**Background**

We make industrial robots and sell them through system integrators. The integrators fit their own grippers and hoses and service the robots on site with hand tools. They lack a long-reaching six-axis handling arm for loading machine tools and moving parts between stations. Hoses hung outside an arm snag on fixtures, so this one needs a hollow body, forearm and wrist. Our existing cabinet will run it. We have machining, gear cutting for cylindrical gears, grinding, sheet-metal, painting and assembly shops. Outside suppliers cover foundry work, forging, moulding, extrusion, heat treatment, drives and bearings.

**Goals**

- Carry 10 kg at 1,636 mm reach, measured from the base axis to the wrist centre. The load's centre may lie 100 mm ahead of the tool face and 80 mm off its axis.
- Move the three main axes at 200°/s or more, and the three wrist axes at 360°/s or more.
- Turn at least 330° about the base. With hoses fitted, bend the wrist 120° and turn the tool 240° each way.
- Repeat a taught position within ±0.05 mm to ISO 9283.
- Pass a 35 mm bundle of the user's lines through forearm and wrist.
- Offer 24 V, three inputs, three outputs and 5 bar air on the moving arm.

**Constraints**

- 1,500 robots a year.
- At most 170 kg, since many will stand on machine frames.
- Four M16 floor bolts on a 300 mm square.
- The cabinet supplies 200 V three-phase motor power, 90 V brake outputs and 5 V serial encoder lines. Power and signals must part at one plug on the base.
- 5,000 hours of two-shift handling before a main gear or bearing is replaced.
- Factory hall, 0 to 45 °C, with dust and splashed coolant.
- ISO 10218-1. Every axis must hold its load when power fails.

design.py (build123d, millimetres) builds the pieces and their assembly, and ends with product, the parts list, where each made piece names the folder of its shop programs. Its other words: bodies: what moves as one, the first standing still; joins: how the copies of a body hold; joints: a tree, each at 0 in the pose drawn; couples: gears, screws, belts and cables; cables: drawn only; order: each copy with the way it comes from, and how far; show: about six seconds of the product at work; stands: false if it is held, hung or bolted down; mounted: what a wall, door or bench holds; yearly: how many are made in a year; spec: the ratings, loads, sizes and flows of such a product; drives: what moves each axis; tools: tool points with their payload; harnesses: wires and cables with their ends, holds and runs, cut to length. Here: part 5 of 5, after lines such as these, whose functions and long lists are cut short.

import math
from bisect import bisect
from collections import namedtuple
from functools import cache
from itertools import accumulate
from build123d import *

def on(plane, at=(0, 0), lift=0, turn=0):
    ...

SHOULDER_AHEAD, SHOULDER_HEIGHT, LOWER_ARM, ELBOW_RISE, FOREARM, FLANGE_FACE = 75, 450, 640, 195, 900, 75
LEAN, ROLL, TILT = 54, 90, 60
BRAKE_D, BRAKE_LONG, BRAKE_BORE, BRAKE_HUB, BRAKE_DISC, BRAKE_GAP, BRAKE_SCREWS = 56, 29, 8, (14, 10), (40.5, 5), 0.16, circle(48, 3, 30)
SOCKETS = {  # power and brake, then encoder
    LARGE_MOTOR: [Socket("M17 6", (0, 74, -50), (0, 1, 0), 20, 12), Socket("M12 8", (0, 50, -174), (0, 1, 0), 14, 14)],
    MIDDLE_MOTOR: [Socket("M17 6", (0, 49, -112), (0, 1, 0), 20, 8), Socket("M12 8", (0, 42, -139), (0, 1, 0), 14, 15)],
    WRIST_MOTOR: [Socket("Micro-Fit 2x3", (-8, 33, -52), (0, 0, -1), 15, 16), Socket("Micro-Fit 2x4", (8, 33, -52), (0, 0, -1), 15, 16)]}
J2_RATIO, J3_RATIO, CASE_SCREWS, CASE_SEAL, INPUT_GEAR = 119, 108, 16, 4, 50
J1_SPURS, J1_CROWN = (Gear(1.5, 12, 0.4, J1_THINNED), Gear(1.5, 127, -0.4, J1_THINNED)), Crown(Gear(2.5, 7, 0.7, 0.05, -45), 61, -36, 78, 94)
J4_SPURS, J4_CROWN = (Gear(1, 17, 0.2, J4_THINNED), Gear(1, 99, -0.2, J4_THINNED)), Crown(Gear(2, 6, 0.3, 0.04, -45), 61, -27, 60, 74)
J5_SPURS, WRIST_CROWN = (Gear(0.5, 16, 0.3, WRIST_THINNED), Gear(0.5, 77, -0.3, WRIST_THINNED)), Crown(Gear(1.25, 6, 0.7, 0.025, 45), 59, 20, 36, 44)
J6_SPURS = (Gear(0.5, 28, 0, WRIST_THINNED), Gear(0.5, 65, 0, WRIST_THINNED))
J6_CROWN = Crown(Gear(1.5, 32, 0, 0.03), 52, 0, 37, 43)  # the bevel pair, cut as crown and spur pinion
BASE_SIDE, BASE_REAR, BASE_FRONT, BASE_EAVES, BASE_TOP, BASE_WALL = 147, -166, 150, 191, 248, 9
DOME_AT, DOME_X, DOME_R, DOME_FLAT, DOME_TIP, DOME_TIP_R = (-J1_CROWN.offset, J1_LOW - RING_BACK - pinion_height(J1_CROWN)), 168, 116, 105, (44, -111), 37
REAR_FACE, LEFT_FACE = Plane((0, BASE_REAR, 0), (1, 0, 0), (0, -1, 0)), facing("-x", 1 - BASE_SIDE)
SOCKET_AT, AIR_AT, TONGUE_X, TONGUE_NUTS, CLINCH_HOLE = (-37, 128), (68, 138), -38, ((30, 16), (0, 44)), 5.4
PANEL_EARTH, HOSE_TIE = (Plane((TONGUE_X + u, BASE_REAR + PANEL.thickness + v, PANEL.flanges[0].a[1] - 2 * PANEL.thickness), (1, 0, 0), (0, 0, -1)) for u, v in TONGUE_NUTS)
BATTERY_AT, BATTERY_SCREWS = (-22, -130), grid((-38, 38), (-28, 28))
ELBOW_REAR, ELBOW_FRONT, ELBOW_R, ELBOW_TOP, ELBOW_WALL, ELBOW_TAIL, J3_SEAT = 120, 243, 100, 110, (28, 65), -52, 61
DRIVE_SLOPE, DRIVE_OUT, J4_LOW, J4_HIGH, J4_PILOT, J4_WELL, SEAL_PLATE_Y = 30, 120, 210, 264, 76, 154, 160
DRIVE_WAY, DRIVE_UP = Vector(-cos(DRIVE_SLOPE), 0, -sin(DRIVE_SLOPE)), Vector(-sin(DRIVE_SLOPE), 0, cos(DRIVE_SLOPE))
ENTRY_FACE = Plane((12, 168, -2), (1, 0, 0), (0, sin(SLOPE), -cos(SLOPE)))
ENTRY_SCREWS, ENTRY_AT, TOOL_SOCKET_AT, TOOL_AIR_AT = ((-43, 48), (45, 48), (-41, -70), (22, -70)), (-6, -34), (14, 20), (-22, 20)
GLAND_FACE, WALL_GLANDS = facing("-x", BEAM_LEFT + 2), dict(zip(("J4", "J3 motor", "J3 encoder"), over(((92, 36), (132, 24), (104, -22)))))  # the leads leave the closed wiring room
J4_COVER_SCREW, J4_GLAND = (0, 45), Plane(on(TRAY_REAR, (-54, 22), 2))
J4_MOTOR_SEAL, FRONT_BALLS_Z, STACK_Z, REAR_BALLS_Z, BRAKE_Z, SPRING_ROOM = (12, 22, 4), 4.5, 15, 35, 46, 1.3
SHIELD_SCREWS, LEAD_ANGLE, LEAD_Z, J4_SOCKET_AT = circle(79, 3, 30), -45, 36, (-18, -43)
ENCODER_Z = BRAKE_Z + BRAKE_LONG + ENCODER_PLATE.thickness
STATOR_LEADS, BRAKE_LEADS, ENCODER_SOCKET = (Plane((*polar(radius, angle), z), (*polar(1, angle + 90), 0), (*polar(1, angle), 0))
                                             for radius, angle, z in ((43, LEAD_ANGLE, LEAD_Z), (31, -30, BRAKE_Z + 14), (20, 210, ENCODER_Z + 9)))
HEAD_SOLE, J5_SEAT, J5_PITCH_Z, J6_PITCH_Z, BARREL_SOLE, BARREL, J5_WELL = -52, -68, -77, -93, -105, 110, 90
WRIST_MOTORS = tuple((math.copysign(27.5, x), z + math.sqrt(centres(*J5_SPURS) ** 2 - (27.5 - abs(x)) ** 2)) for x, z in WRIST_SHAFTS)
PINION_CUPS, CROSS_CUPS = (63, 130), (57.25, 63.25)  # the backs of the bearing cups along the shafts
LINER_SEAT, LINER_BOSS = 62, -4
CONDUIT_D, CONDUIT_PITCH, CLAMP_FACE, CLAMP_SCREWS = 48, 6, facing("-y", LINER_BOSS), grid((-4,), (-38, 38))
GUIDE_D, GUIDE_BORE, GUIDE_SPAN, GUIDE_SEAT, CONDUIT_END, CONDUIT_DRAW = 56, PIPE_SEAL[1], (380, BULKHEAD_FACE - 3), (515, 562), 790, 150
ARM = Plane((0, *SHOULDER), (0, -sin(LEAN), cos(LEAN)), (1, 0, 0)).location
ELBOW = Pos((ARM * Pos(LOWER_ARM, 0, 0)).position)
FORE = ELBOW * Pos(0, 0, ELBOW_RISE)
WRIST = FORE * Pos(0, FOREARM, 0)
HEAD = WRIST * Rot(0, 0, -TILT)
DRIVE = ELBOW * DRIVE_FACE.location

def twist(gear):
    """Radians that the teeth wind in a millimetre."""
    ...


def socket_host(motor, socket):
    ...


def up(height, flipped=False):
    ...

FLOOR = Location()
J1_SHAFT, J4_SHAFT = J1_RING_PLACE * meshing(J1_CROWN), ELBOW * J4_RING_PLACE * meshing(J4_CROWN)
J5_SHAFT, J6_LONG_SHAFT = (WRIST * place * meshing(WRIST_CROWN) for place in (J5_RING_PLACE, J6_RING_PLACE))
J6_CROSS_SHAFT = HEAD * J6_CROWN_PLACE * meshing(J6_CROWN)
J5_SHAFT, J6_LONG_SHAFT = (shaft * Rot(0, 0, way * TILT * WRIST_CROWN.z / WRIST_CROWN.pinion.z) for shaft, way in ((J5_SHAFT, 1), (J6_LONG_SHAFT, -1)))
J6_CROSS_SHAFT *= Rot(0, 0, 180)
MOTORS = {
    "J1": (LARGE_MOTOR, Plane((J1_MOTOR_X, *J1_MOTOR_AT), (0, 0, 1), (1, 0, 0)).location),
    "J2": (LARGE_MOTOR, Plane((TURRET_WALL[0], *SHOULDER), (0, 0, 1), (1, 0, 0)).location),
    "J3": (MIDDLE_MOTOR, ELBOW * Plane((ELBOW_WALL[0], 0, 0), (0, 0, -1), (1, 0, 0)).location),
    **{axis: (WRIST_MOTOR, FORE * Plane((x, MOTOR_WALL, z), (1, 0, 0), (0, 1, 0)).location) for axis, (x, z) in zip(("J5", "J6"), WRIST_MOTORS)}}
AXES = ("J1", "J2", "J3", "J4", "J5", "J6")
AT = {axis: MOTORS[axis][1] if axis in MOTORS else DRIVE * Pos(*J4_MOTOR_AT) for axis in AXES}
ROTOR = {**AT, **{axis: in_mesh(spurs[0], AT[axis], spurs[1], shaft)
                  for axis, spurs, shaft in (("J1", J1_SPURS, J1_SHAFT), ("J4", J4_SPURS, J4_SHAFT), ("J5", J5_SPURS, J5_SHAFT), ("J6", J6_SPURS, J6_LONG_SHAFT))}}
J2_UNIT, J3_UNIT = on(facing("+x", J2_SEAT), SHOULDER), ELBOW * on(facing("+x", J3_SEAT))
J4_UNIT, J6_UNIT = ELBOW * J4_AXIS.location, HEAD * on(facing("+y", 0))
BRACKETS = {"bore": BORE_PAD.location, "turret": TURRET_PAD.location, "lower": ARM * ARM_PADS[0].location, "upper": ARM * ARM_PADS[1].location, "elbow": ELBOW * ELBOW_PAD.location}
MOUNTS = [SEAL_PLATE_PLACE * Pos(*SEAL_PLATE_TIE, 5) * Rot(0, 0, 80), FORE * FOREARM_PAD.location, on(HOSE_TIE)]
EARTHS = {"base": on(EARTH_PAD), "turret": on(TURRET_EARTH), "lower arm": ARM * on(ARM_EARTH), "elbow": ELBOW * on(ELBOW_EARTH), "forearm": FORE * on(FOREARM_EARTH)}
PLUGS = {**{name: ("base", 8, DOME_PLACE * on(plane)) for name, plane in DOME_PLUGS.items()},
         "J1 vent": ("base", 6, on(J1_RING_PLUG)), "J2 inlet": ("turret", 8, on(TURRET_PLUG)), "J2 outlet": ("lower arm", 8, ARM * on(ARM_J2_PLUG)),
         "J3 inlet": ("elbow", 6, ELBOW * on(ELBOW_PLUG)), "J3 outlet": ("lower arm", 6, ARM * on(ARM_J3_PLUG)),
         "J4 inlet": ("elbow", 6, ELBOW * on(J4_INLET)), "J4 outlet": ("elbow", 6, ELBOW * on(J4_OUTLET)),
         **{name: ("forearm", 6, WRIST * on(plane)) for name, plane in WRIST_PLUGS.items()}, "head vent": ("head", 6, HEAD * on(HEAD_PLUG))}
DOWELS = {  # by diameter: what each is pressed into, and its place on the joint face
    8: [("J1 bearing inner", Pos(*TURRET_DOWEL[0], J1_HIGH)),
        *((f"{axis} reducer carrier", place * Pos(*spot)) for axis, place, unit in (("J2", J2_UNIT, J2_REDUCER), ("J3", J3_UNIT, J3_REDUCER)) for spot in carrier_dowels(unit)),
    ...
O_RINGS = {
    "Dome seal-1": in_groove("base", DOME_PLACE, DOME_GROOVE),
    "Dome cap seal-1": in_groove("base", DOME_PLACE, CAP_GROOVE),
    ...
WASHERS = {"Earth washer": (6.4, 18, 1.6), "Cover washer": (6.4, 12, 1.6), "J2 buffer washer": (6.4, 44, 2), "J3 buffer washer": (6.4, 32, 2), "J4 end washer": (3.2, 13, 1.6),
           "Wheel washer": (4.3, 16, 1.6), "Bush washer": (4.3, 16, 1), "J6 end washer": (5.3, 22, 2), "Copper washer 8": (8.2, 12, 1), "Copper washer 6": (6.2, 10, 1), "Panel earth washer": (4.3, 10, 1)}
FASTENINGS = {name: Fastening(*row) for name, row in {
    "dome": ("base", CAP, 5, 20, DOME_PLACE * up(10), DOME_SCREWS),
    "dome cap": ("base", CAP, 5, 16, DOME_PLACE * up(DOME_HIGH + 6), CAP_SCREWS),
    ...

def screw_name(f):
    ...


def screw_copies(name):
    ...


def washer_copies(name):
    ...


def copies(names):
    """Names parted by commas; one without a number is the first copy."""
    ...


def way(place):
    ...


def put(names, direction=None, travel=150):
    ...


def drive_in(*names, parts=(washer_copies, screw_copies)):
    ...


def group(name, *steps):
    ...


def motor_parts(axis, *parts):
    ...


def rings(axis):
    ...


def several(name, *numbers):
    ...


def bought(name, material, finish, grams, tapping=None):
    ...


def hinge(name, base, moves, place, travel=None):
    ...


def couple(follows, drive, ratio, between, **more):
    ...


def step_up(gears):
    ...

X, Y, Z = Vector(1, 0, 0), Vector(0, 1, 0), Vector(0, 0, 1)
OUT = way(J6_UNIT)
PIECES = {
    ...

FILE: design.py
    "Union nut": bought("hex lock nut M14x1", "brass", "nickel", 3, [{"male": False, "d": 14, "pitch": 1, "from": [0, 0, 0], "to": [0, 0, -4]}]),
    "Grommet": bought("split rubber grommet 30.5 x 42 for 2 mm sheet", "rubber NBR", "black rubber", 9),
    "Tie mount": bought("screw-on cable tie saddle 22 x 16, for M4", "PA6", "black plastic", 2),
    "Battery box": bought("panel battery box with lid, 0.5 A resettable fuse and four alkaline C cells, 6 V", "ABS", "black plastic", 360),
    **{name: bought("corrugated conduit 48 x 40, polyamide, one length of 550", "PA6", "black plastic", grams) for name, grams in (("Conduit", 95), ("Conduit end", 25))},
    **{screw_name(f): {"bought": f"{f.kind} M{f.d}x{f.long}", "finish": "blackened steel"} for f in FASTENINGS.values()}}

FIXED = ("stator", "brake", "encoder")
BODIES = {
    "base": "Base",
    "turret": "Turret, J1 bearing inner, J1 ring gear, J1 shim, J1 centre tube, Eye bolt-1, Eye bolt-2, J2 hood, J2 reducer carrier, Tie bracket-1, Sleeve bracket, "
              f"{several('Dowel 8', 1, 2, 3)}, {motor_parts('J2', *FIXED)}",
    "lower arm": "Lower arm, J2 reducer case, J3 reducer case, J2 buffer, Core plug-1, Core plug-2, Core plug-3, Tie bracket-2, Tie bracket-3",
    "elbow": "Elbow housing, J3 reducer carrier, J3 cover, Rear plate, Bore ring, Entry plate, Grommet, Tool socket, Socket nut, Air union, Union nut-2, J4 bearing outer, Seal plate, J4 seal, "
             "Tie bracket-4, Tie mount-1, J4 drive housing, J4 cover, Bearing 30202 cup-1, Bearing 30202 cup-2, J4 end cap, Bearing HK2512 cup, J4 gland, J4 bearing lip, "
             "J3 buffer, Pressure ring, Pipe bush, Through pipe, J4 liner, Rear gasket, Bush gasket, Entry gasket, J4 cover gasket, J4 gland-2, J3 gland-1, J3 gland-2, Dowel 8-4, Dowel 8-5, "
             "J4 motor windings, J4 motor seal, Bearing 6001 outer, Bearing 6900 outer, Wave washer, J4 end shield, Encoder plate, J4 socket, "
             f"{several('Dowel 6', 3, 4, 5, 6)}, {several('Clinch nut', 9, 10, 11, 12)}, {motor_parts('J3', *FIXED)}, {motor_parts('J4', *FIXED)}",
    "forearm": "Forearm, Forearm cover, Cover gasket, Tie mount-2, J4 bearing inner, J4 ring gear, J4 shim, J4 cable tube, Side arm, Preload ring-1, Preload ring-2, "
               "Conduit, Conduit clip, Conduit bush, Conduit guide, Pipe socket, Pipe seal, "
               "Wrist gasket, Motor gasket-1, Motor gasket-2, Pinion shim-1, Pinion shim-2, Wrist cap, J5 bearing outer, J5 bearing lip, "
               f"{several('Dowel 4', 1, 2, 3)}, {several('Bearing 30202 cup', 3, 4, 5, 6)}, {motor_parts('J5', *FIXED)}, {motor_parts('J6', *FIXED)}",
    "head": "Wrist head, J5 bearing inner, J5 ring gear, J5 shim, Bearing 30202 cup-7, Bearing 30202 cup-8, J6 seal, J6 shim, J6 bearing outer, J6 bearing lip, Conduit liner, Conduit end, Conduit clamp, Dowel 4-4",
    "flange": "Tool flange, J6 bearing inner, J6 crown gear, Dowel 4-5",
    "J1 pinion shaft": "J1 pinion, J1 wheel, J1 key, Bearing NKS35 needles, Bearing 32006 cone, Bearing 32005 cone, J1 lock nut",
    "J4 pinion shaft": "J4 pinion, Bearing 30202 cone-1, Bearing 30202 cone-2, Bearing HK2512 needles, J4 lock nut",
    "J5 pinion shaft": "Wrist pinion-1, J5 wheel, Wheel key-1, Bearing 30202 cone-3, Bearing 30202 cone-4",
    "J6 pinion shaft": "Wrist pinion-2, J6 wheel, Wheel key-2, Bearing 30202 cone-5, Bearing 30202 cone-6",
    "J6 cross shaft": "J6 shaft, J6 ring gear, J6 spacer, Hub shim, J6 key, Bearing 30202 cone-7, Bearing 30202 cone-8",
    "J4 rotor": "J4 motor shaft, J4 motor rotor, J4 motor pinion, J4 motor key, Bearing 6001 inner, Bearing 6900 inner, J4 brake disc, J4 brake key, J4 encoder disc, Set screw",
    **{f"{axis} rotor": f"{motor_parts(axis, 'rotor')}, {axis} {'input gear' if axis in ('J2', 'J3') else 'motor pinion'}" for axis in MOTORS}}


def small_parts(body):
    return [*(copy for name, f in FASTENINGS.items() if f.body == body for copy in washer_copies(name) + screw_copies(name)), *(copy for copy, seal in O_RINGS.items() if seal.body == body)]


PRESSED = [
    "J1 seal, Base", "J1 centre tube, J1 ring gear", "J1 wheel, J1 pinion", "Bearing 32006 cone, J1 pinion", "Bearing 32005 cone, J1 pinion", "Bearing 32006 cup, Dome", "Bearing 32005 cup, Dome",
    "Bearing NKS35 cup, Base", "J4 cable tube, J4 ring gear", "J4 seal, Seal plate", "J4 end cap, J4 drive housing", "J5 wheel, Wrist pinion-1", "J6 wheel, Wrist pinion-2", "J6 seal, Wrist head",
    *(f"Core plug-{k}, Lower arm" for k in (1, 2, 3)), "Bearing HK2512 cup, Elbow housing", "Conduit liner, Wrist head", "Through pipe, Pipe bush", "Pipe seal, Conduit guide", "Pipe socket, Conduit guide",
    "J4 motor seal, J4 drive housing", *(f"{name}, J4 motor shaft" for name in ("Bearing 6001 inner", "Bearing 6900 inner", "J4 brake disc")),
    *(f"Dowel {d}-{k}, {host}" for d, rows in DOWELS.items() for k, (host, _) in enumerate(rows, 1)),
    *(f"Clinch nut-{4 * n + k}, {sheet}" for n, sheet in enumerate(("Connector panel", "Side cover", "Rear plate")) for k in (1, 2, 3, 4)), *(f"Clinch nut-{k}, Connector panel" for k in (13, 14, 15, 16)),
    *(pair for k in (1, 2) for pair in (f"Bearing 30202 cup-{k}, J4 drive housing", f"Bearing 30202 cup-{6 + k}, J5 ring gear")),
    *(f"Bearing 30202 cone-{2 * n + k}, {shaft}" for n, shaft in enumerate(("J4 pinion", "Wrist pinion-1", "Wrist pinion-2", "J6 shaft")) for k in (1, 2))]
BONDED = ["Conduit guide, Forearm", "J4 motor stator, J4 drive housing", "J4 motor rotor, J4 motor shaft", "Preload ring-1, Side arm", "Preload ring-2, Side arm",
          "J4 motor pinion, J4 motor shaft", "J5 motor pinion, Wrist motor rotor-1", "J6 motor pinion, Wrist motor rotor-2"]  # retaining compound, thread locker
SNAPPED = ["Conduit clip, Conduit", "J4 socket, Encoder plate"]

EARTH_SCREWS = [f"{body} earth" for body in EARTHS]
ORDER = [
    put("Base"), put("J1 seal, J1 bearing seal", Z), put("Bearing NKS35 cup, Bearing NKS35 needles", X), put(several("Dowel 6", 1, 2), X),
    group("dome", put("Dome"), put("Bearing 32006 cup", -X), put("Bearing 32005 cup", X)),
    group("J1 pinion", put("J1 pinion"), put("J1 key", Z, 30), put("J1 wheel", X), put("Bearing 32006 cone", X), put("@dome", X),
          put("Bearing 32005 cone", X), put("J1 lock nut", X), put("Dome seal", -X), put("Dome cap seal", X)),
    put("@J1 pinion", X), *drive_in("dome"), put("Dome cap", X), *drive_in("dome cap"),
    group("J1 rings", put(rings("J1")), put(several("Dowel 8", 6, 7), -Z)),
    group("J1 bearing", put("J1 ring gear"), put("J1 centre tube", -Z), put("J1 shim", Z), put("J1 tube seal", Z), put("@J1 rings", Z), *drive_in("J1 ring")),
    put("@J1 bearing", Z, 200), *drive_in("J1 bearing"),
    group("J1 motor", put(motor_parts("J1")), put("J1 motor pinion", X), *drive_in("J1 shaft end")), put("Large motor seal-1", -X, 300),
    {"put": ["@J1 motor"], "path": [[-72, 0, 0], [0, -12, 0], [-300, 0, 0]]}, *drive_in("J1 motor"),
    put("Dowel 8-1", Z), put("Turret", Z), *drive_in("turret"), put("Tie bracket-1", Z), put("Sleeve bracket", X), *drive_in("bore bracket", "turret bracket"), put("J2 carrier seal", X),
    *(group(f"{axis} reducer", put(f"{axis} reducer case, {axis} reducer carrier"), put(f"{axis} case seal", X), put(several("Dowel 8", k, k + 1), -X)) for axis, k in (("J2", 2), ("J3", 4))),
    group("lower arm", put("Lower arm"), put("Core plug-1, Core plug-2, Core plug-3", -X), put("J2 buffer", -X), put("@J2 reducer", -X), put("@J3 reducer", -X),
          put("Tie bracket-2, Tie bracket-3", way(BRACKETS["lower"])), *drive_in("J2 case", "J3 case", "J2 buffer", "lower bracket", "upper bracket")),
    put("@lower arm", X), *drive_in("J2 carrier"),
    group("J2 motor", put(motor_parts("J2")), put("J2 input gear", X), *drive_in("J2 shaft end")), put("Large motor seal-2", -X), put("@J2 motor", -X, 200), *drive_in("J2 motor"),
    group("elbow", put("Elbow housing"), put("J3 carrier seal", X), put("J4 bearing seal", Y), put("J4 gland-2, J3 gland-1, J3 gland-2", -X, 30), put("Tie bracket-4", X),
          put("J3 buffer", X), put("Bearing HK2512 cup, Bearing HK2512 needles", DRIVE_WAY), put(several("Dowel 6", 3, 4), DRIVE_WAY), *drive_in("elbow bracket", "J3 buffer")),
    put("@elbow", -X), put("Pressure ring", -X), *drive_in("J3 carrier"),
    group("J3 motor", put(motor_parts("J3")), put("J3 input gear", X), *drive_in("J3 shaft end")), put("J3 motor seal", -X), put("@J3 motor", -X, 200), *drive_in("J3 motor"),
    group("J4 rings", put(rings("J4")), put(several("Dowel 6", 5, 6), -Y)),
    put("@J4 rings", Y), *drive_in("J4 bearing"), put("Dowel 4-3", Y), group("forearm", put("Forearm"), put("Forearm inner seal, Forearm outer seal", -Y)), put("@forearm", Y),
    group("J4 ring", put("J4 ring gear"), put("J4 cable tube", -Y), put("J4 shim", Y), put("J4 tube seal", Y)), put("@J4 ring", -Y), *drive_in("J4 ring"),
    group("J4 pinion", put("J4 pinion"), put("Bearing 30202 cone-1", DRIVE_WAY, 60)),
    {"put": ["@J4 pinion"], "path": [DRIVE_WAY * 24, DRIVE_WAY * 100], "lead": 2 * math.pi / twist(J4_CROWN.pinion), "at": J4_SHAFT.position},
    group("J4 rotor", put("J4 motor shaft"), put("J4 motor rotor", DRIVE_WAY), put("Bearing 6001 inner, Bearing 6001 outer", -DRIVE_WAY), put("Bearing 6900 inner, Bearing 6900 outer", DRIVE_WAY)),
    group("encoder plate", put("Encoder plate"), put("J4 socket", -DRIVE_WAY, 30)),
    group("J4 housing", put("J4 drive housing"), put("Bearing 30202 cup-1", -DRIVE_WAY, 60), put("Bearing 30202 cup-2", DRIVE_WAY, 60),
          put("J4 motor seal", DRIVE_WAY), put("J4 motor stator, J4 motor windings", DRIVE_WAY), put("@J4 rotor", DRIVE_WAY),
          put("J4 motor key", Plane(ROTOR["J4"]).x_dir, 30), put("J4 motor pinion", -DRIVE_WAY), *drive_in("J4 shaft end"), put("Wave washer", DRIVE_WAY), put("J4 end shield", DRIVE_WAY),
          *drive_in("end shield", "J4 motor earth"), put("J4 brake key", Plane(ROTOR["J4"]).x_dir, 20), put("J4 brake disc", DRIVE_WAY), put("J4 motor brake", DRIVE_WAY),
          put("@encoder plate", DRIVE_WAY), *drive_in("J4 brake"), put("J4 encoder disc", DRIVE_WAY), put("Set screw", Plane(ROTOR["J4"]).x_dir, 30),
          put("J4 motor encoder", DRIVE_WAY), *drive_in("J4 encoder"),
          put("J4 housing seal", -DRIVE_WAY), put("J4 gland", -Y, 30)),
    put("@J4 housing", DRIVE_WAY, 60), *drive_in("drive housing"),
    put("Bearing 30202 cone-2", DRIVE_WAY, 60), put("J4 lock nut", DRIVE_WAY, 60), put("J4 end cap", DRIVE_WAY, 60),
    group("seal plate", put("Seal plate"), put("J4 seal, J4 spigot seal", Y)), put("@seal plate", -Y), *drive_in("seal plate"), put("J4 liner", -Y, 200), *drive_in("J4 liner"),
    group("guide", put("Conduit guide"), put("Pipe seal", -Y), put("Pipe socket", -Y)), put("@guide", Y, 420),
    put("Tie mount-1", -Y), put("Tie mount-2", -Z), *drive_in("elbow mount", "forearm mount"),
    *(step for k, axis, shaft in ((1, "J5", J5_SHAFT), (2, "J6", J6_LONG_SHAFT)) for step in (
        group(f"{axis} motor", put(motor_parts(axis)), put(f"{axis} motor pinion", Y), *drive_in(f"{axis} shaft end"), put(f"Motor gasket-{k}", Y)),
        {"put": [f"@{axis} motor"], "path": [[0, -34, 0], [0, 0, -120]]},
        group(f"{axis} pinion", put(f"Wrist pinion-{k}"), put(f"Bearing 30202 cone-{2 * k + 1}", Y), put(f"Bearing 30202 cone-{2 * k + 2}", -Y),
              put(f"Wheel key-{k}", Plane(shaft).x_dir, 30)))),
    *drive_in("wrist motors"),
    group("side arm", put("Side arm"), put(several("Dowel 4", 1, 2), -Y), put("Pinion shim-1, Pinion shim-2", -Y), put(several("Bearing 30202 cup", 3, 5), -Y), put("@J5 pinion", -Y), put("@J6 pinion", -Y),
          put(several("Bearing 30202 cup", 4, 6), -Y), put("Preload ring-1, Preload ring-2", -Y), put("J5 wheel, J6 wheel", -Y), *drive_in("J5 wheel", "J6 wheel"), put("Wrist gasket", -Y)),
    put("@side arm", Y), *drive_in("wrist upper", "wrist lower"),
    group("conduit", put("Conduit"), put("Conduit bush", -Y, 200), put("Conduit clip", -Y, 30)), put("@conduit", Y, 400), *drive_in("conduit bush"),
    group("J6 crown", put("J6 crown gear"), put("J6 crown seal", OUT), put(rings("J6"), OUT), put("Dowel 4-5", OUT), put("Tool flange", OUT), *drive_in("flange"), put("J6 shim", -OUT), put("J6 bearing seal", -OUT)),
    group("cross shaft", put("J6 shaft"), put("Bearing 30202 cone-7", -Z)), group("head casting", put("Wrist head"), put("Head seal", -Z), put("Conduit liner", OUT), put("J6 seal", OUT)),
    group("J5 ring", put("J5 ring gear"), put("Bearing 30202 cup-7", Z), put("Bearing 30202 cup-8", -Z)),
    group("head", put(rings("J5")), put("J5 bearing seal", -Z), put("J5 shim", -Z), put("@J5 ring", -Z), put("@cross shaft", Z), put("J6 spacer", -Z), put("Bearing 30202 cone-8", -Z),
          put("Dowel 4-4", Z), put("@head casting", Z), *drive_in("J5 ring"), put("@J6 crown", OUT), *drive_in("J6 bearing"), put("Hub shim", -Z), put("J6 key", Plane(J6_CROSS_SHAFT).x_dir, 60)),
    put("@head", Z), put("J6 ring gear", -Z), *drive_in("J6 ring"), group("wrist cap", put("Wrist cap"), put("Wrist cap seal", Z)), put("@wrist cap", -Z), *drive_in("wrist cap"),
    put("Conduit end", -OUT, 80), put("Conduit clamp", Z), *drive_in("conduit clamp"),
    # Oil for J1, J4 and the wrist, and grease for J2 and J3, go in before the plugs.
    *drive_in(*PLUGS, "site earth"), *drive_in(*EARTH_SCREWS, parts=[washer_copies]), *drive_in(*EARTH_SCREWS, parts=[screw_copies]),
    group("panel", put("Connector panel"), put(several("Clinch nut", 1, 2, 3, 4, 15, 16), Y), put(several("Clinch nut", 13, 14), Z), put("Tie mount-3", -Z), *drive_in("panel earth", "panel spares", "base mount"),
          put("Base socket", -Y), *drive_in("socket"), put("Air inlet", -Y), put("Union nut-1", Y)),
    group("entry plate", put("Entry plate"), put("Grommet, Tool socket, Air union", ENTRY_FACE.z_dir), put("Socket nut, Union nut-2, Entry gasket", -ENTRY_FACE.z_dir)),
    group("side cover", put("Side cover"), put(several("Clinch nut", 5, 6, 7, 8), X), put("Battery box", -X), *drive_in("battery box")),
    group("rear plate", put("Rear plate"), put(several("Clinch nut", 9, 10, 11, 12), Y), put("Rear gasket", Y)), group("pipe", put("Through pipe"), put("Pipe bush", -Y), put("Bush gasket", Y, 320)),
    put("@entry plate", ENTRY_FACE.z_dir, 60), *drive_in("entry plate"), put("@panel", -Y), *drive_in("panel"), put("@side cover", -X), *drive_in("side cover"),
    put("Front cover", Y), *drive_in("front cover right", "front cover left"),
    put("J2 hood", -X, 260), *drive_in("hood top", "hood front"), put("Eye bolt-1, Eye bolt-2", Z, 40), put("J3 cover", -X, 200), *drive_in("J3 cover"),
    put("J4 cover gasket", DRIVE_WAY), put("J4 cover", DRIVE_WAY), *drive_in("J4 cover rear", "J4 cover front"),
    put("@rear plate", -Y), *drive_in("rear plate"), put("@pipe", -Y, 320), put("Bore ring", -Y), *drive_in("bore ring"),
    put("Cover gasket", -Z), put("Forearm cover", -Z), *drive_in("forearm cover")]


# ---------------------------------------------------------------- wiring
# The controller stands in a cabinet of its own; all rails come from there, through the base socket.
#   Motors: 3 x 200 V from the six-axis servo amplifier, on the 500 V module. J1 and J2 7.5 A (22 A for seconds), J3 4 A (12), J4 2.2 A (7), J5 and J6 2.5 A (7.5): one power cable each, with PE.
#   Brakes: spring-applied, released by 90 V DC, 0.3 A each, from the amplifier's brake output, on the 160 V module: one cable each, to the motor's power plug.
#   Encoders: 5 V, 0.3 A each, and a screened serial pair to the amplifier's feedback input, on the signal module; each screen has a pin at both ends. The battery box keeps their counts: 6 V, under 1 mA.
#   Tool: 24 V, 1 A, three inputs and three outputs from the amplifier's tool port, and air at 5 bar, to the plate under the elbow.
#   Earth: the motors' PE cores are spliced to the socket frame's first leading contact. From its second, a 2.5 mm2 bond goes to a stud on the panel and on each casting up to the forearm in turn, in twin lugs. The cabinet's breaker and the amplifier's fuses protect all rails; the battery box has its own fuse.
#   Stop: the buttons on cabinet and pendant open the amplifier's two contactors, which cuts the motors and lets all brakes fall.
# The cables keep their jackets only in the sleeve from turret to elbow. Through J1 and J4 they run as loose, greased fine-stranded cores, which bear the twist.
# Beam, cable room and motor bay are one sealed room: the J3 and J4 leads leave it through glands, J3's round plugs are sealed ones, and sealant fills the entry grommet between the cables.
def spot(place, *at):
    return (place * Pos(*at)).position


def heading(place, direction):
    return spot(place, *direction) - place.position


def end(copy, by, place, at, out, **more):
    return {"on": copy, "by": by, "at": spot(place, *at), "out": heading(place, out), **more}


def tie(copy, place, at, along):
    return {"tie": copy, "at": spot(place, *at), "along": heading(place, along)}


def led(place, *points):
    return [spot(place, *p) for p in points]


def plug(axis, k):
    motor = MOTORS[axis][0]
    socket = SOCKETS[motor][k]
    angled = {"exit": PLUG_EXITS[axis, k]} if (axis, k) in PLUG_EXITS else {"row": heading(AT[axis], (1, 0, 0))}
    return end(motor_parts(axis, socket_host(motor, socket)), socket.plug, AT[axis], socket.at, socket.out,
               keyed=f"marked {axis}, and by the length of its lead", **angled, **({"fitted_in_place": True} if axis == "J3" else {}))


def on_j4_motor(copy, by, plane, **more):
    place = AT["J4"] * plane.location
    return end(copy, by, place, (0, 0, 0), (0, 0, 1), row=heading(place, (1, 0, 0)), **more)


def plug_name(axis, k):
    return f"{axis} {'encoder' if k else 'motor'}"


def circuit(user, to, kind, across, wire, first_pin, last_pin, cores):
    """One user's cable, with its cores as (net, name, pin at the base, pin at the user, colour, amps)."""
    return Circuit(user, to, kind, across, wire, [(net if net == "PE" else f"{user} {net}", f"{user} {net}", str(first_pin + k), str(last_pin + k), colour, amps) for k, (net, colour, amps) in enumerate(cores)])


def loose_cores(circuit):
    for net, name, first, last, colour, amps in circuit.cores:
        ends = ["motor earths.1" if net == "PE" else f"cabinet.{first}", *(f"{strip}.{name}" for strip in STRIPS if circuit.user in ON_THE_ARM), f"{circuit.to}.{last}"]
        yield from ([net, a, b, f"{circuit.wire} {colour} PTFE flex 600 V", amps] for a, b in zip(ends[::2], ends[1::2]))


def jacketed(circuit):
    return {"kind": circuit.kind, "d": circuit.across, "from": STRIPS[0], "to": STRIPS[1], "cores": [[net, name, name, colour, amps] for net, name, _, _, colour, amps in circuit.cores]}


def unbroken(circuit):
    return {"kind": circuit.kind, "d": circuit.across, "from": "cabinet", "to": circuit.to, "cores": [[net, *core] for net, _, *core in circuit.cores]}


def sleeved(*via):
    return {"via": list(via), "cover": "grey sleeve"}


def sheathed(*via):
    """One round sleeve over the loose cores, for a plug's or a housing's gland to close on."""
    return {"via": list(via), "cover": "sleeve"}


def taped(*via):
    return {"via": list(via), "cover": "tape"}


BONDS, EARTH_WIRE = ["panel earth", *EARTH_SCREWS], "2.5 mm2 green-yellow PTFE flex"
LUG_WAYS = ((-1, 0, 0), (-1, 0, 0), (0, 1, 0), (1, -0.3, 0), (0, 1, 0))
PLUG_EXITS = {("J1", 0): -X, ("J2", 0): -Z, ("J2", 1): (X - Z * 0.6).normalized()}
POWER_CABLES = {"J1": (1.5, 8.5, 7.5), "J2": (1.5, 8.5, 7.5), "J3": (0.75, 7.5, 4), "J4": (0.5, 7, 2.2), "J5": (0.5, 7, 2.5), "J6": (0.5, 7, 2.5)}  # mm2, diameter, amps
PHASES, BRAKE_CORES = (("U", "black"), ("V", "brown"), ("W", "grey")), (("brake+", "red", 0.3), ("brake-", "blue", 0.3))
SUPPLY_CORES, DATA_CORES = (("5V", "red", 0.3), ("0V", "black", 0.3)), (("data+", "white", 0.02), ("data-", "blue", 0.02), ("screen", "grey", 0))
TOOL_CORES = (("24V", "red", 1), ("0V", "blue", 1), *((net, colour, 0.2) for net, colour in zip(("in 1", "in 2", "in 3", "out 1", "out 2", "out 3"), ("white", "brown", "green", "yellow", "grey", "pink"))))
POWER_PIN, BRAKE_PIN, SIGNAL_PIN, MOTOR_EARTH_PIN, BOND_PIN = 1, 21, 38, 74, 75  # the first pin of each module, and the frame's contacts
STRIPS, ON_THE_ARM = ("lower jacket ends", "upper jacket ends"), ("J3", "J4", "J5", "J6", "tool")
Circuit = namedtuple("Circuit", "user to kind across wire cores")
CIRCUITS = [
    *(circuit(axis, plug_name(axis, 0), f"4x{size} PTFE robot cable 600 V", across, f"{size} mm2", POWER_PIN + 3 * n, 1, [(net, colour, amps) for net, colour in PHASES] + [("PE", "green-yellow", 0)])
      for n, (axis, (size, across, amps)) in enumerate(POWER_CABLES.items())),
    *(circuit(axis, plug_name(axis, 0), "2x0.25 PTFE robot cable 600 V", 5.5, "0.25 mm2", BRAKE_PIN + 2 * n, 5, BRAKE_CORES) for n, axis in enumerate(AXES)),
    *(circuit(axis, plug_name(axis, 1), "2x0.25 PTFE robot cable", 5.5, "0.25 mm2", SIGNAL_PIN + 5 * n, 1, SUPPLY_CORES) for n, axis in enumerate(AXES)),
    circuit("tool", "tool", "2x0.25 PTFE robot cable", 5.5, "0.25 mm2", BRAKE_PIN + 15, 1, TOOL_CORES[:2]),
    circuit("tool", "tool", "6x0.25 PTFE robot cable", 7, "0.25 mm2", SIGNAL_PIN + 30, 3, TOOL_CORES[2:])]
DATA_PAIRS = [circuit(axis, plug_name(axis, 1), "3x0.14 screened twisted-pair PTFE torsion robot cable, the third core its drain wire", 2.4, None, SIGNAL_PIN + 5 * n + 2, 3, DATA_CORES)
              for n, axis in enumerate(AXES)]
PANEL_PLACE, ENTRY_PLACE = on(REAR_FACE, lift=2), ELBOW * on(ENTRY_FACE, lift=2)

HARNESS = {
    "name": "Arm", "after": washer_copies(EARTH_SCREWS[-1])[0],

    "ends": {
        "cabinet": end("Connector panel-1", "heavy-duty 75", PANEL_PLACE, (*SOCKET_AT, -14), (0, 0, -1), drawn="Base socket-1", amps=16, fitted_in_place=True),
        "tool": end("Entry plate-1", "M23 8", ENTRY_PLACE, (*TOOL_SOCKET_AT, -12), (0, 0, -1), drawn="Tool socket-1", fitted_in_place=True),
        "air in": end("Air inlet-1", "fitting", PANEL_PLACE, (*AIR_AT, -16), (0, 0, -1)),
        "air out": end("Air union-1", "fitting", ENTRY_PLACE, (*TOOL_AIR_AT, -16), (0, 0, -1)),
        **{name: end(washer_copies(name)[0], "ring M6", place, (0, 0, WASHERS["Earth washer"][2]), out, row=way(place)) for name, place, out in zip(EARTH_SCREWS, EARTHS.values(), LUG_WAYS)},
        "panel earth": end("Panel earth washer-1", "ring M4", on(PANEL_EARTH), (0, 0, WASHERS["Panel earth washer"][2]), (0, -1, 0), row=-Z),
        STRIPS[0]: {"by": "strip", "body": "turret", "at": (12, -42, 392), "along": (-0.15, -0.85, 0.5)},
        STRIPS[1]: {"by": "strip", "body": "elbow", "at": spot(ENTRY_PLACE, *ENTRY_AT, -16), "along": -ENTRY_FACE.z_dir},
        "motor earths": {"by": "splice", "at": (TONGUE_X - 12, -142, 97), "along": (0.5, 1, 0)},
        "battery": end("Battery box-1", "spade 4.8", on(LEFT_FACE, BATTERY_AT, 2), (0, 0, -48), (0, 0, -1), row=Z, pitch=12),
        "J4 motor": on_j4_motor("J4 socket-1", "Micro-Fit 2x3", Plane((*J4_SOCKET_AT, BRAKE_Z + BRAKE_LONG - 13), (1, 0, 0), (0, 0, -1)), fitted_in_place=True),
        "J4 encoder": on_j4_motor("J4 motor encoder-1", "JST PA 7", ENCODER_SOCKET, fitted_in_place=True),
        **{plug_name(axis, k): plug(axis, k) for axis, (motor, _) in MOTORS.items() for k in range(len(SOCKETS[motor]))}},
    "holds": {
        "base": tie("Connector panel-1", FLOOR, (TONGUE_X, -102, 96.5), (0, 1, -0.1)),
        "hose": tie("Tie mount-3", MOUNTS[2], (0, 0, 12.5), (-1, 0, 0)),
        "bore": tie("Tie bracket-1", BRACKETS["bore"], (0, 48, 11.5), (0, 1, 0)),
        "turret": tie("Sleeve bracket-1", FLOOR, (129, -52, 334), (0.5, 1, -0.05)),
        "lower": tie("Tie bracket-2", BRACKETS["lower"], (17, 61, 21), (1, 0, -0.15)),
        "upper": tie("Tie bracket-3", BRACKETS["upper"], (-17, 61, 21), (1, -0.15, 0.15)),
        "elbow": tie("Tie bracket-4", BRACKETS["elbow"], (0, 46, 21), (0, 1, -0.1)),
        "entry": {"by": "Grommet-1", "at": spot(ENTRY_PLACE, *ENTRY_AT, -1), "along": ENTRY_FACE.z_dir},
        "gland": {"by": "J4 gland-1", "at": spot(DRIVE * on(J4_GLAND), 0, 0, 7), "along": Y},
        **{f"{lead} wall": {"by": gland, "at": spot(ELBOW * on(GLAND_FACE, at), 0, 0, 7), "along": X} for (lead, at), gland in zip(WALL_GLANDS.items(), copies("J4 gland-2, J3 gland-1, J3 gland-2"))},
        "J4": tie("Tie mount-1", MOUNTS[0], (0, 0, 13.5), (1, 0, 0)),
        "forearm": tie("Tie mount-2", MOUNTS[1], (0, 0, 13.5), (1, 0, 0))},
    "runs": [
        ["cabinet", 65, "base"], ["motor earths", 43, "base"], ["battery", 150, "base"], ["base earth", 205, "base"], ["panel earth", 110, "base"], sheathed("base", 150, "J1 motor"), sheathed("base", 86, "J1 encoder"),
        ["air in", 150, "hose", 750, (-90, -118, 90), (-95, -118, 150), (-30, -125, 175), (60, -115, 170), (100, -85, 115), (55, -50, 80), (15, -28, 150), (10, -15, 250), "bore"],
        {"via": ["base", 360, (-20, -50, 105), (0, -28, 160), (0, -5, 240), "bore"], "cover": "braid"}, sheathed("bore", 98, "J2 motor"), sheathed("bore", 195, "J2 encoder"),
        ["bore", 150, "turret earth"], ["lower", 100, "lower arm earth"], ["elbow", 80, "elbow earth"], ["forearm", 75, "forearm earth"],
        sleeved("bore", 58, STRIPS[0]), sleeved(STRIPS[0], 248, (6, -75, 394), (22, -110, 368), (58, -115, 342), (100, -85, 335), "turret"),
        sleeved("turret", 490, (165, 30, 338), *led(ARM, (18, 101, 215), (111, 125, 216)), "lower"),
        sleeved("lower", 324, "upper"),
        sleeved("upper", 460, *led(ARM, (580, 85, 222), (590, 20, 218), (585, -55, 185)), "elbow"),
        sleeved("elbow", 310, *led(ELBOW, (82, 268, 78), (45, 295, 28), (10, 245, -18)), "entry"), ["entry", 15, STRIPS[1]],
        [STRIPS[1], 90, "tool"], [STRIPS[1], 100, spot(ENTRY_PLACE, -14, -7, -47), "air out"],
        sheathed(STRIPS[1], 90, "J3 motor wall", 70, "J3 motor"), sheathed(STRIPS[1], 135, "J3 encoder wall", 90, "J3 encoder"),
        sheathed(STRIPS[1], 125, "J4 wall", 120, spot(ELBOW, -92, 72, 66), "gland"), ["gland", 43, "J4 motor"], ["gland", 95, "J4 encoder"],
        taped(STRIPS[1], 140, "J4"), {"via": ["J4", 465, *led(FORE, (28, 160, 0), (28, 280, 0), (28, 400, -28)), "forearm"], "cover": "braid"},
        *(["forearm", 160, *led(FORE, (x / 2, 590, -95), (x, 635, -102)), plug_name(axis, k)] for axis, (x, _) in zip(("J5", "J6"), WRIST_MOTORS) for k in (0, 1))],
    "wires": [*(wire for circuit in CIRCUITS for wire in loose_cores(circuit)), ["PE", f"cabinet.{MOTOR_EARTH_PIN}", "motor earths.1", EARTH_WIRE],
              *([net, f"battery.{k}", f"{plug_name(axis, 1)}.{5 + k}", f"AWG26 {colour} PTFE flex", 0.001] for axis in AXES for k, net, colour in ((1, "battery 6V", "red"), (2, "battery 0V", "black"))),
              *(["PE", start, f"{to}.1", EARTH_WIRE] for start, to in zip([f"cabinet.{BOND_PIN}", *(f"{name}.1" for name in BONDS)], BONDS))],
    "cables": [
        *(jacketed(circuit) for circuit in CIRCUITS if circuit.user in ON_THE_ARM),
        *map(unbroken, DATA_PAIRS),
        {"kind": "grey PU hose 8x5", "d": 8, "from": "air in", "to": "air out"}]}

J4_LEADS = {
    "name": "J4 motor", "after": "J4 motor encoder-1",
    "ends": {
        "socket": on_j4_motor("Encoder plate-1", "Micro-Fit 2x3", Plane((*J4_SOCKET_AT, ENCODER_Z + 2)), drawn="J4 socket-1", fitted_in_place=True),
        "stator": on_j4_motor("J4 motor windings-1", "lead", STATOR_LEADS),
        "brake": on_j4_motor("J4 motor brake-1", "lead", BRAKE_LEADS),
        "earth": end(washer_copies("J4 motor earth")[0], "ring M4", AT["J4"], (*SHIELD_SCREWS[2], BRAKE_Z + WASHERS["Panel earth washer"][2]), (1, 0.3, 0), row=DRIVE_WAY)},
    "runs": [["socket", 90, "stator"], ["socket", 80, "brake"], ["socket", 65, "earth"]],
    "wires": [*([f"J4 {net}", f"socket.{k}", f"stator.{k}", f"0.5 mm2 {colour} PTFE flex 600 V", POWER_CABLES["J4"][2]] for k, (net, colour) in enumerate(PHASES, 1)),
              ["PE", "socket.4", "earth.1", "0.5 mm2 green-yellow PTFE flex 600 V"],
              *([f"J4 {net}", f"socket.{4 + k}", f"brake.{k}", f"0.25 mm2 {colour} PTFE flex 600 V", amps] for k, (net, colour, amps) in enumerate(BRAKE_CORES, 1))]}

product = {
    "name": "Six-axis handling robot, 10 kg, 1636 mm",
    "yearly": 1500,
    "pieces": PIECES,
    "bodies": {body: copies(names) + small_parts(body) for body, names in BODIES.items()},
    "joins": [[*copies(pair), "press"] for pair in PRESSED] + [[*copies(pair), "glue"] for pair in BONDED] + [[*copies(pair), "snap"] for pair in SNAPPED],
    "joints": [
        hinge("J1", "base", "turret", up(BASE_TOP), [-185, 185]),
        hinge("J2", "turret", "lower arm", J2_UNIT * up(0, True), [LEAN - 90, LEAN + 145]),
        hinge("J3", "lower arm", "elbow", J3_UNIT, [-32, 260]),
        hinge("J4", "elbow", "forearm", J4_UNIT * up(ELBOW_FRONT), [-190 - ROLL, 190 - ROLL]),
        # The wrist's own ranges; while the conduit is fitted, the controller holds J5 to 140 and J6 to 270 degrees each way
        hinge("J5", "forearm", "head", WRIST, [TILT - 180, TILT + 180]),
        hinge("J6", "head", "flange", J6_UNIT * up(FLANGE_FACE), [-450, 450]),
        hinge("J1 pinion", "base", "J1 pinion shaft", J1_SHAFT * up(DOME_X)),
        hinge("J4 pinion", "elbow", "J4 pinion shaft", J4_SHAFT * up(DRIVE_OUT)),
        hinge("J5 pinion", "forearm", "J5 pinion shaft", J5_SHAFT * up(PINION_CUPS[0])),
        hinge("J6 pinion", "forearm", "J6 pinion shaft", J6_LONG_SHAFT * up(PINION_CUPS[0])),
        hinge("J6 cross", "head", "J6 cross shaft", WRIST * up(J5_SEAT)),
        *(hinge(f"{axis} rotor", body, f"{axis} rotor", AT[axis]) for axis, body in zip(AXES, ("base", "turret", "elbow", "elbow", "forearm", "forearm")))],
    "couples": [
        couple("J1 pinion", "J1", -step_up(J1_CROWN), "J1 pinion, J1 ring gear"),
        couple("J1 rotor", "J1 pinion", -step_up(J1_SPURS), "J1 motor pinion, J1 wheel"),
        couple("J2 rotor", "J2", J2_RATIO, "J2 input gear, J2 reducer case", unit=True),
        couple("J3 rotor", "J3", J3_RATIO, "J3 input gear, J3 reducer carrier", unit=True),
        couple("J4 pinion", "J4", -step_up(J4_CROWN), "J4 pinion, J4 ring gear"),
        couple("J4 rotor", "J4 pinion", -step_up(J4_SPURS), "J4 motor pinion, J4 pinion"),
        couple("J5 pinion", "J5", -step_up(WRIST_CROWN), "Wrist pinion-1, J5 ring gear"),
        couple("J5 rotor", "J5 pinion", step_up(J5_SPURS), "J5 motor pinion, J5 wheel"),
        couple("J6 cross", "J6", step_up(J6_CROWN), "J6 shaft, J6 crown gear"),
        couple("J6 pinion", "J6 cross", step_up(WRIST_CROWN), "Wrist pinion-2, J6 ring gear"),
        couple("J6 rotor", "J6 pinion", step_up(J6_SPURS), "J6 motor pinion, J6 wheel")],
    # Rated: the motor's torque through the gears at 75 % or the reducer at 80 %, or what teeth or reducer bear where that is lower. The controller limits the peak.
    "drives": [{"joint": axis, "by": copies(motor_parts(axis, "stator", "rotor")), "rated": rated, "peak": peak, "speed": speed, "brake": True, **({"with": "J5"} if axis == "J6" else {})}
               for axis, rated, peak, speed in (("J1", 550, 900, 260), ("J2", 412, 1029, 240), ("J3", 245, 612, 260), ("J4", 37, 105, 430), ("J5", 35, 60, 450), ("J6", 17, 40, 720))],
    "tools": [{"on": "Tool flange-1", "at": (J6_UNIT * up(FLANGE_FACE)).position, "payload_kg": 10}],
    "harnesses": [HARNESS, J4_LEADS],
    "cables": [{"d": CONDUIT_D - 3, "finish": "black plastic", "through": [["forearm", spot(FORE, 0, CONDUIT_END, 0), Y], ["head", spot(HEAD, 0, LINER_BOSS - 5, 0), OUT]]}],
    "order": ORDER,
    "show": [
        {"move": {"J1": 50, "J2": 85, "J3": 55, "J4": -90, "J5": 120, "J6": 200}, "seconds": 1.6},
        {"move": {"J1": 50, "J2": 54, "J3": 60, "J4": -90, "J5": 150, "J6": 200}, "seconds": 0.8},
        {"move": {"J1": -140, "J2": 54, "J3": 60, "J4": -200, "J5": 100, "J6": -100}, "seconds": 1.6},
        {"move": {"J1": -140, "J2": 95, "J3": 70, "J4": -270, "J5": -5, "J6": -265}, "seconds": 0.8},
        {"move": {"J1": 0, "J2": 0, "J3": 0, "J4": 0, "J5": 0, "J6": 0}, "seconds": 1.6}],
    "stands": False,
    "mounted": ["Base-1"],
    "spec": {"grams": 150000, "mates": [["Base-1", "holes 300"]]}}
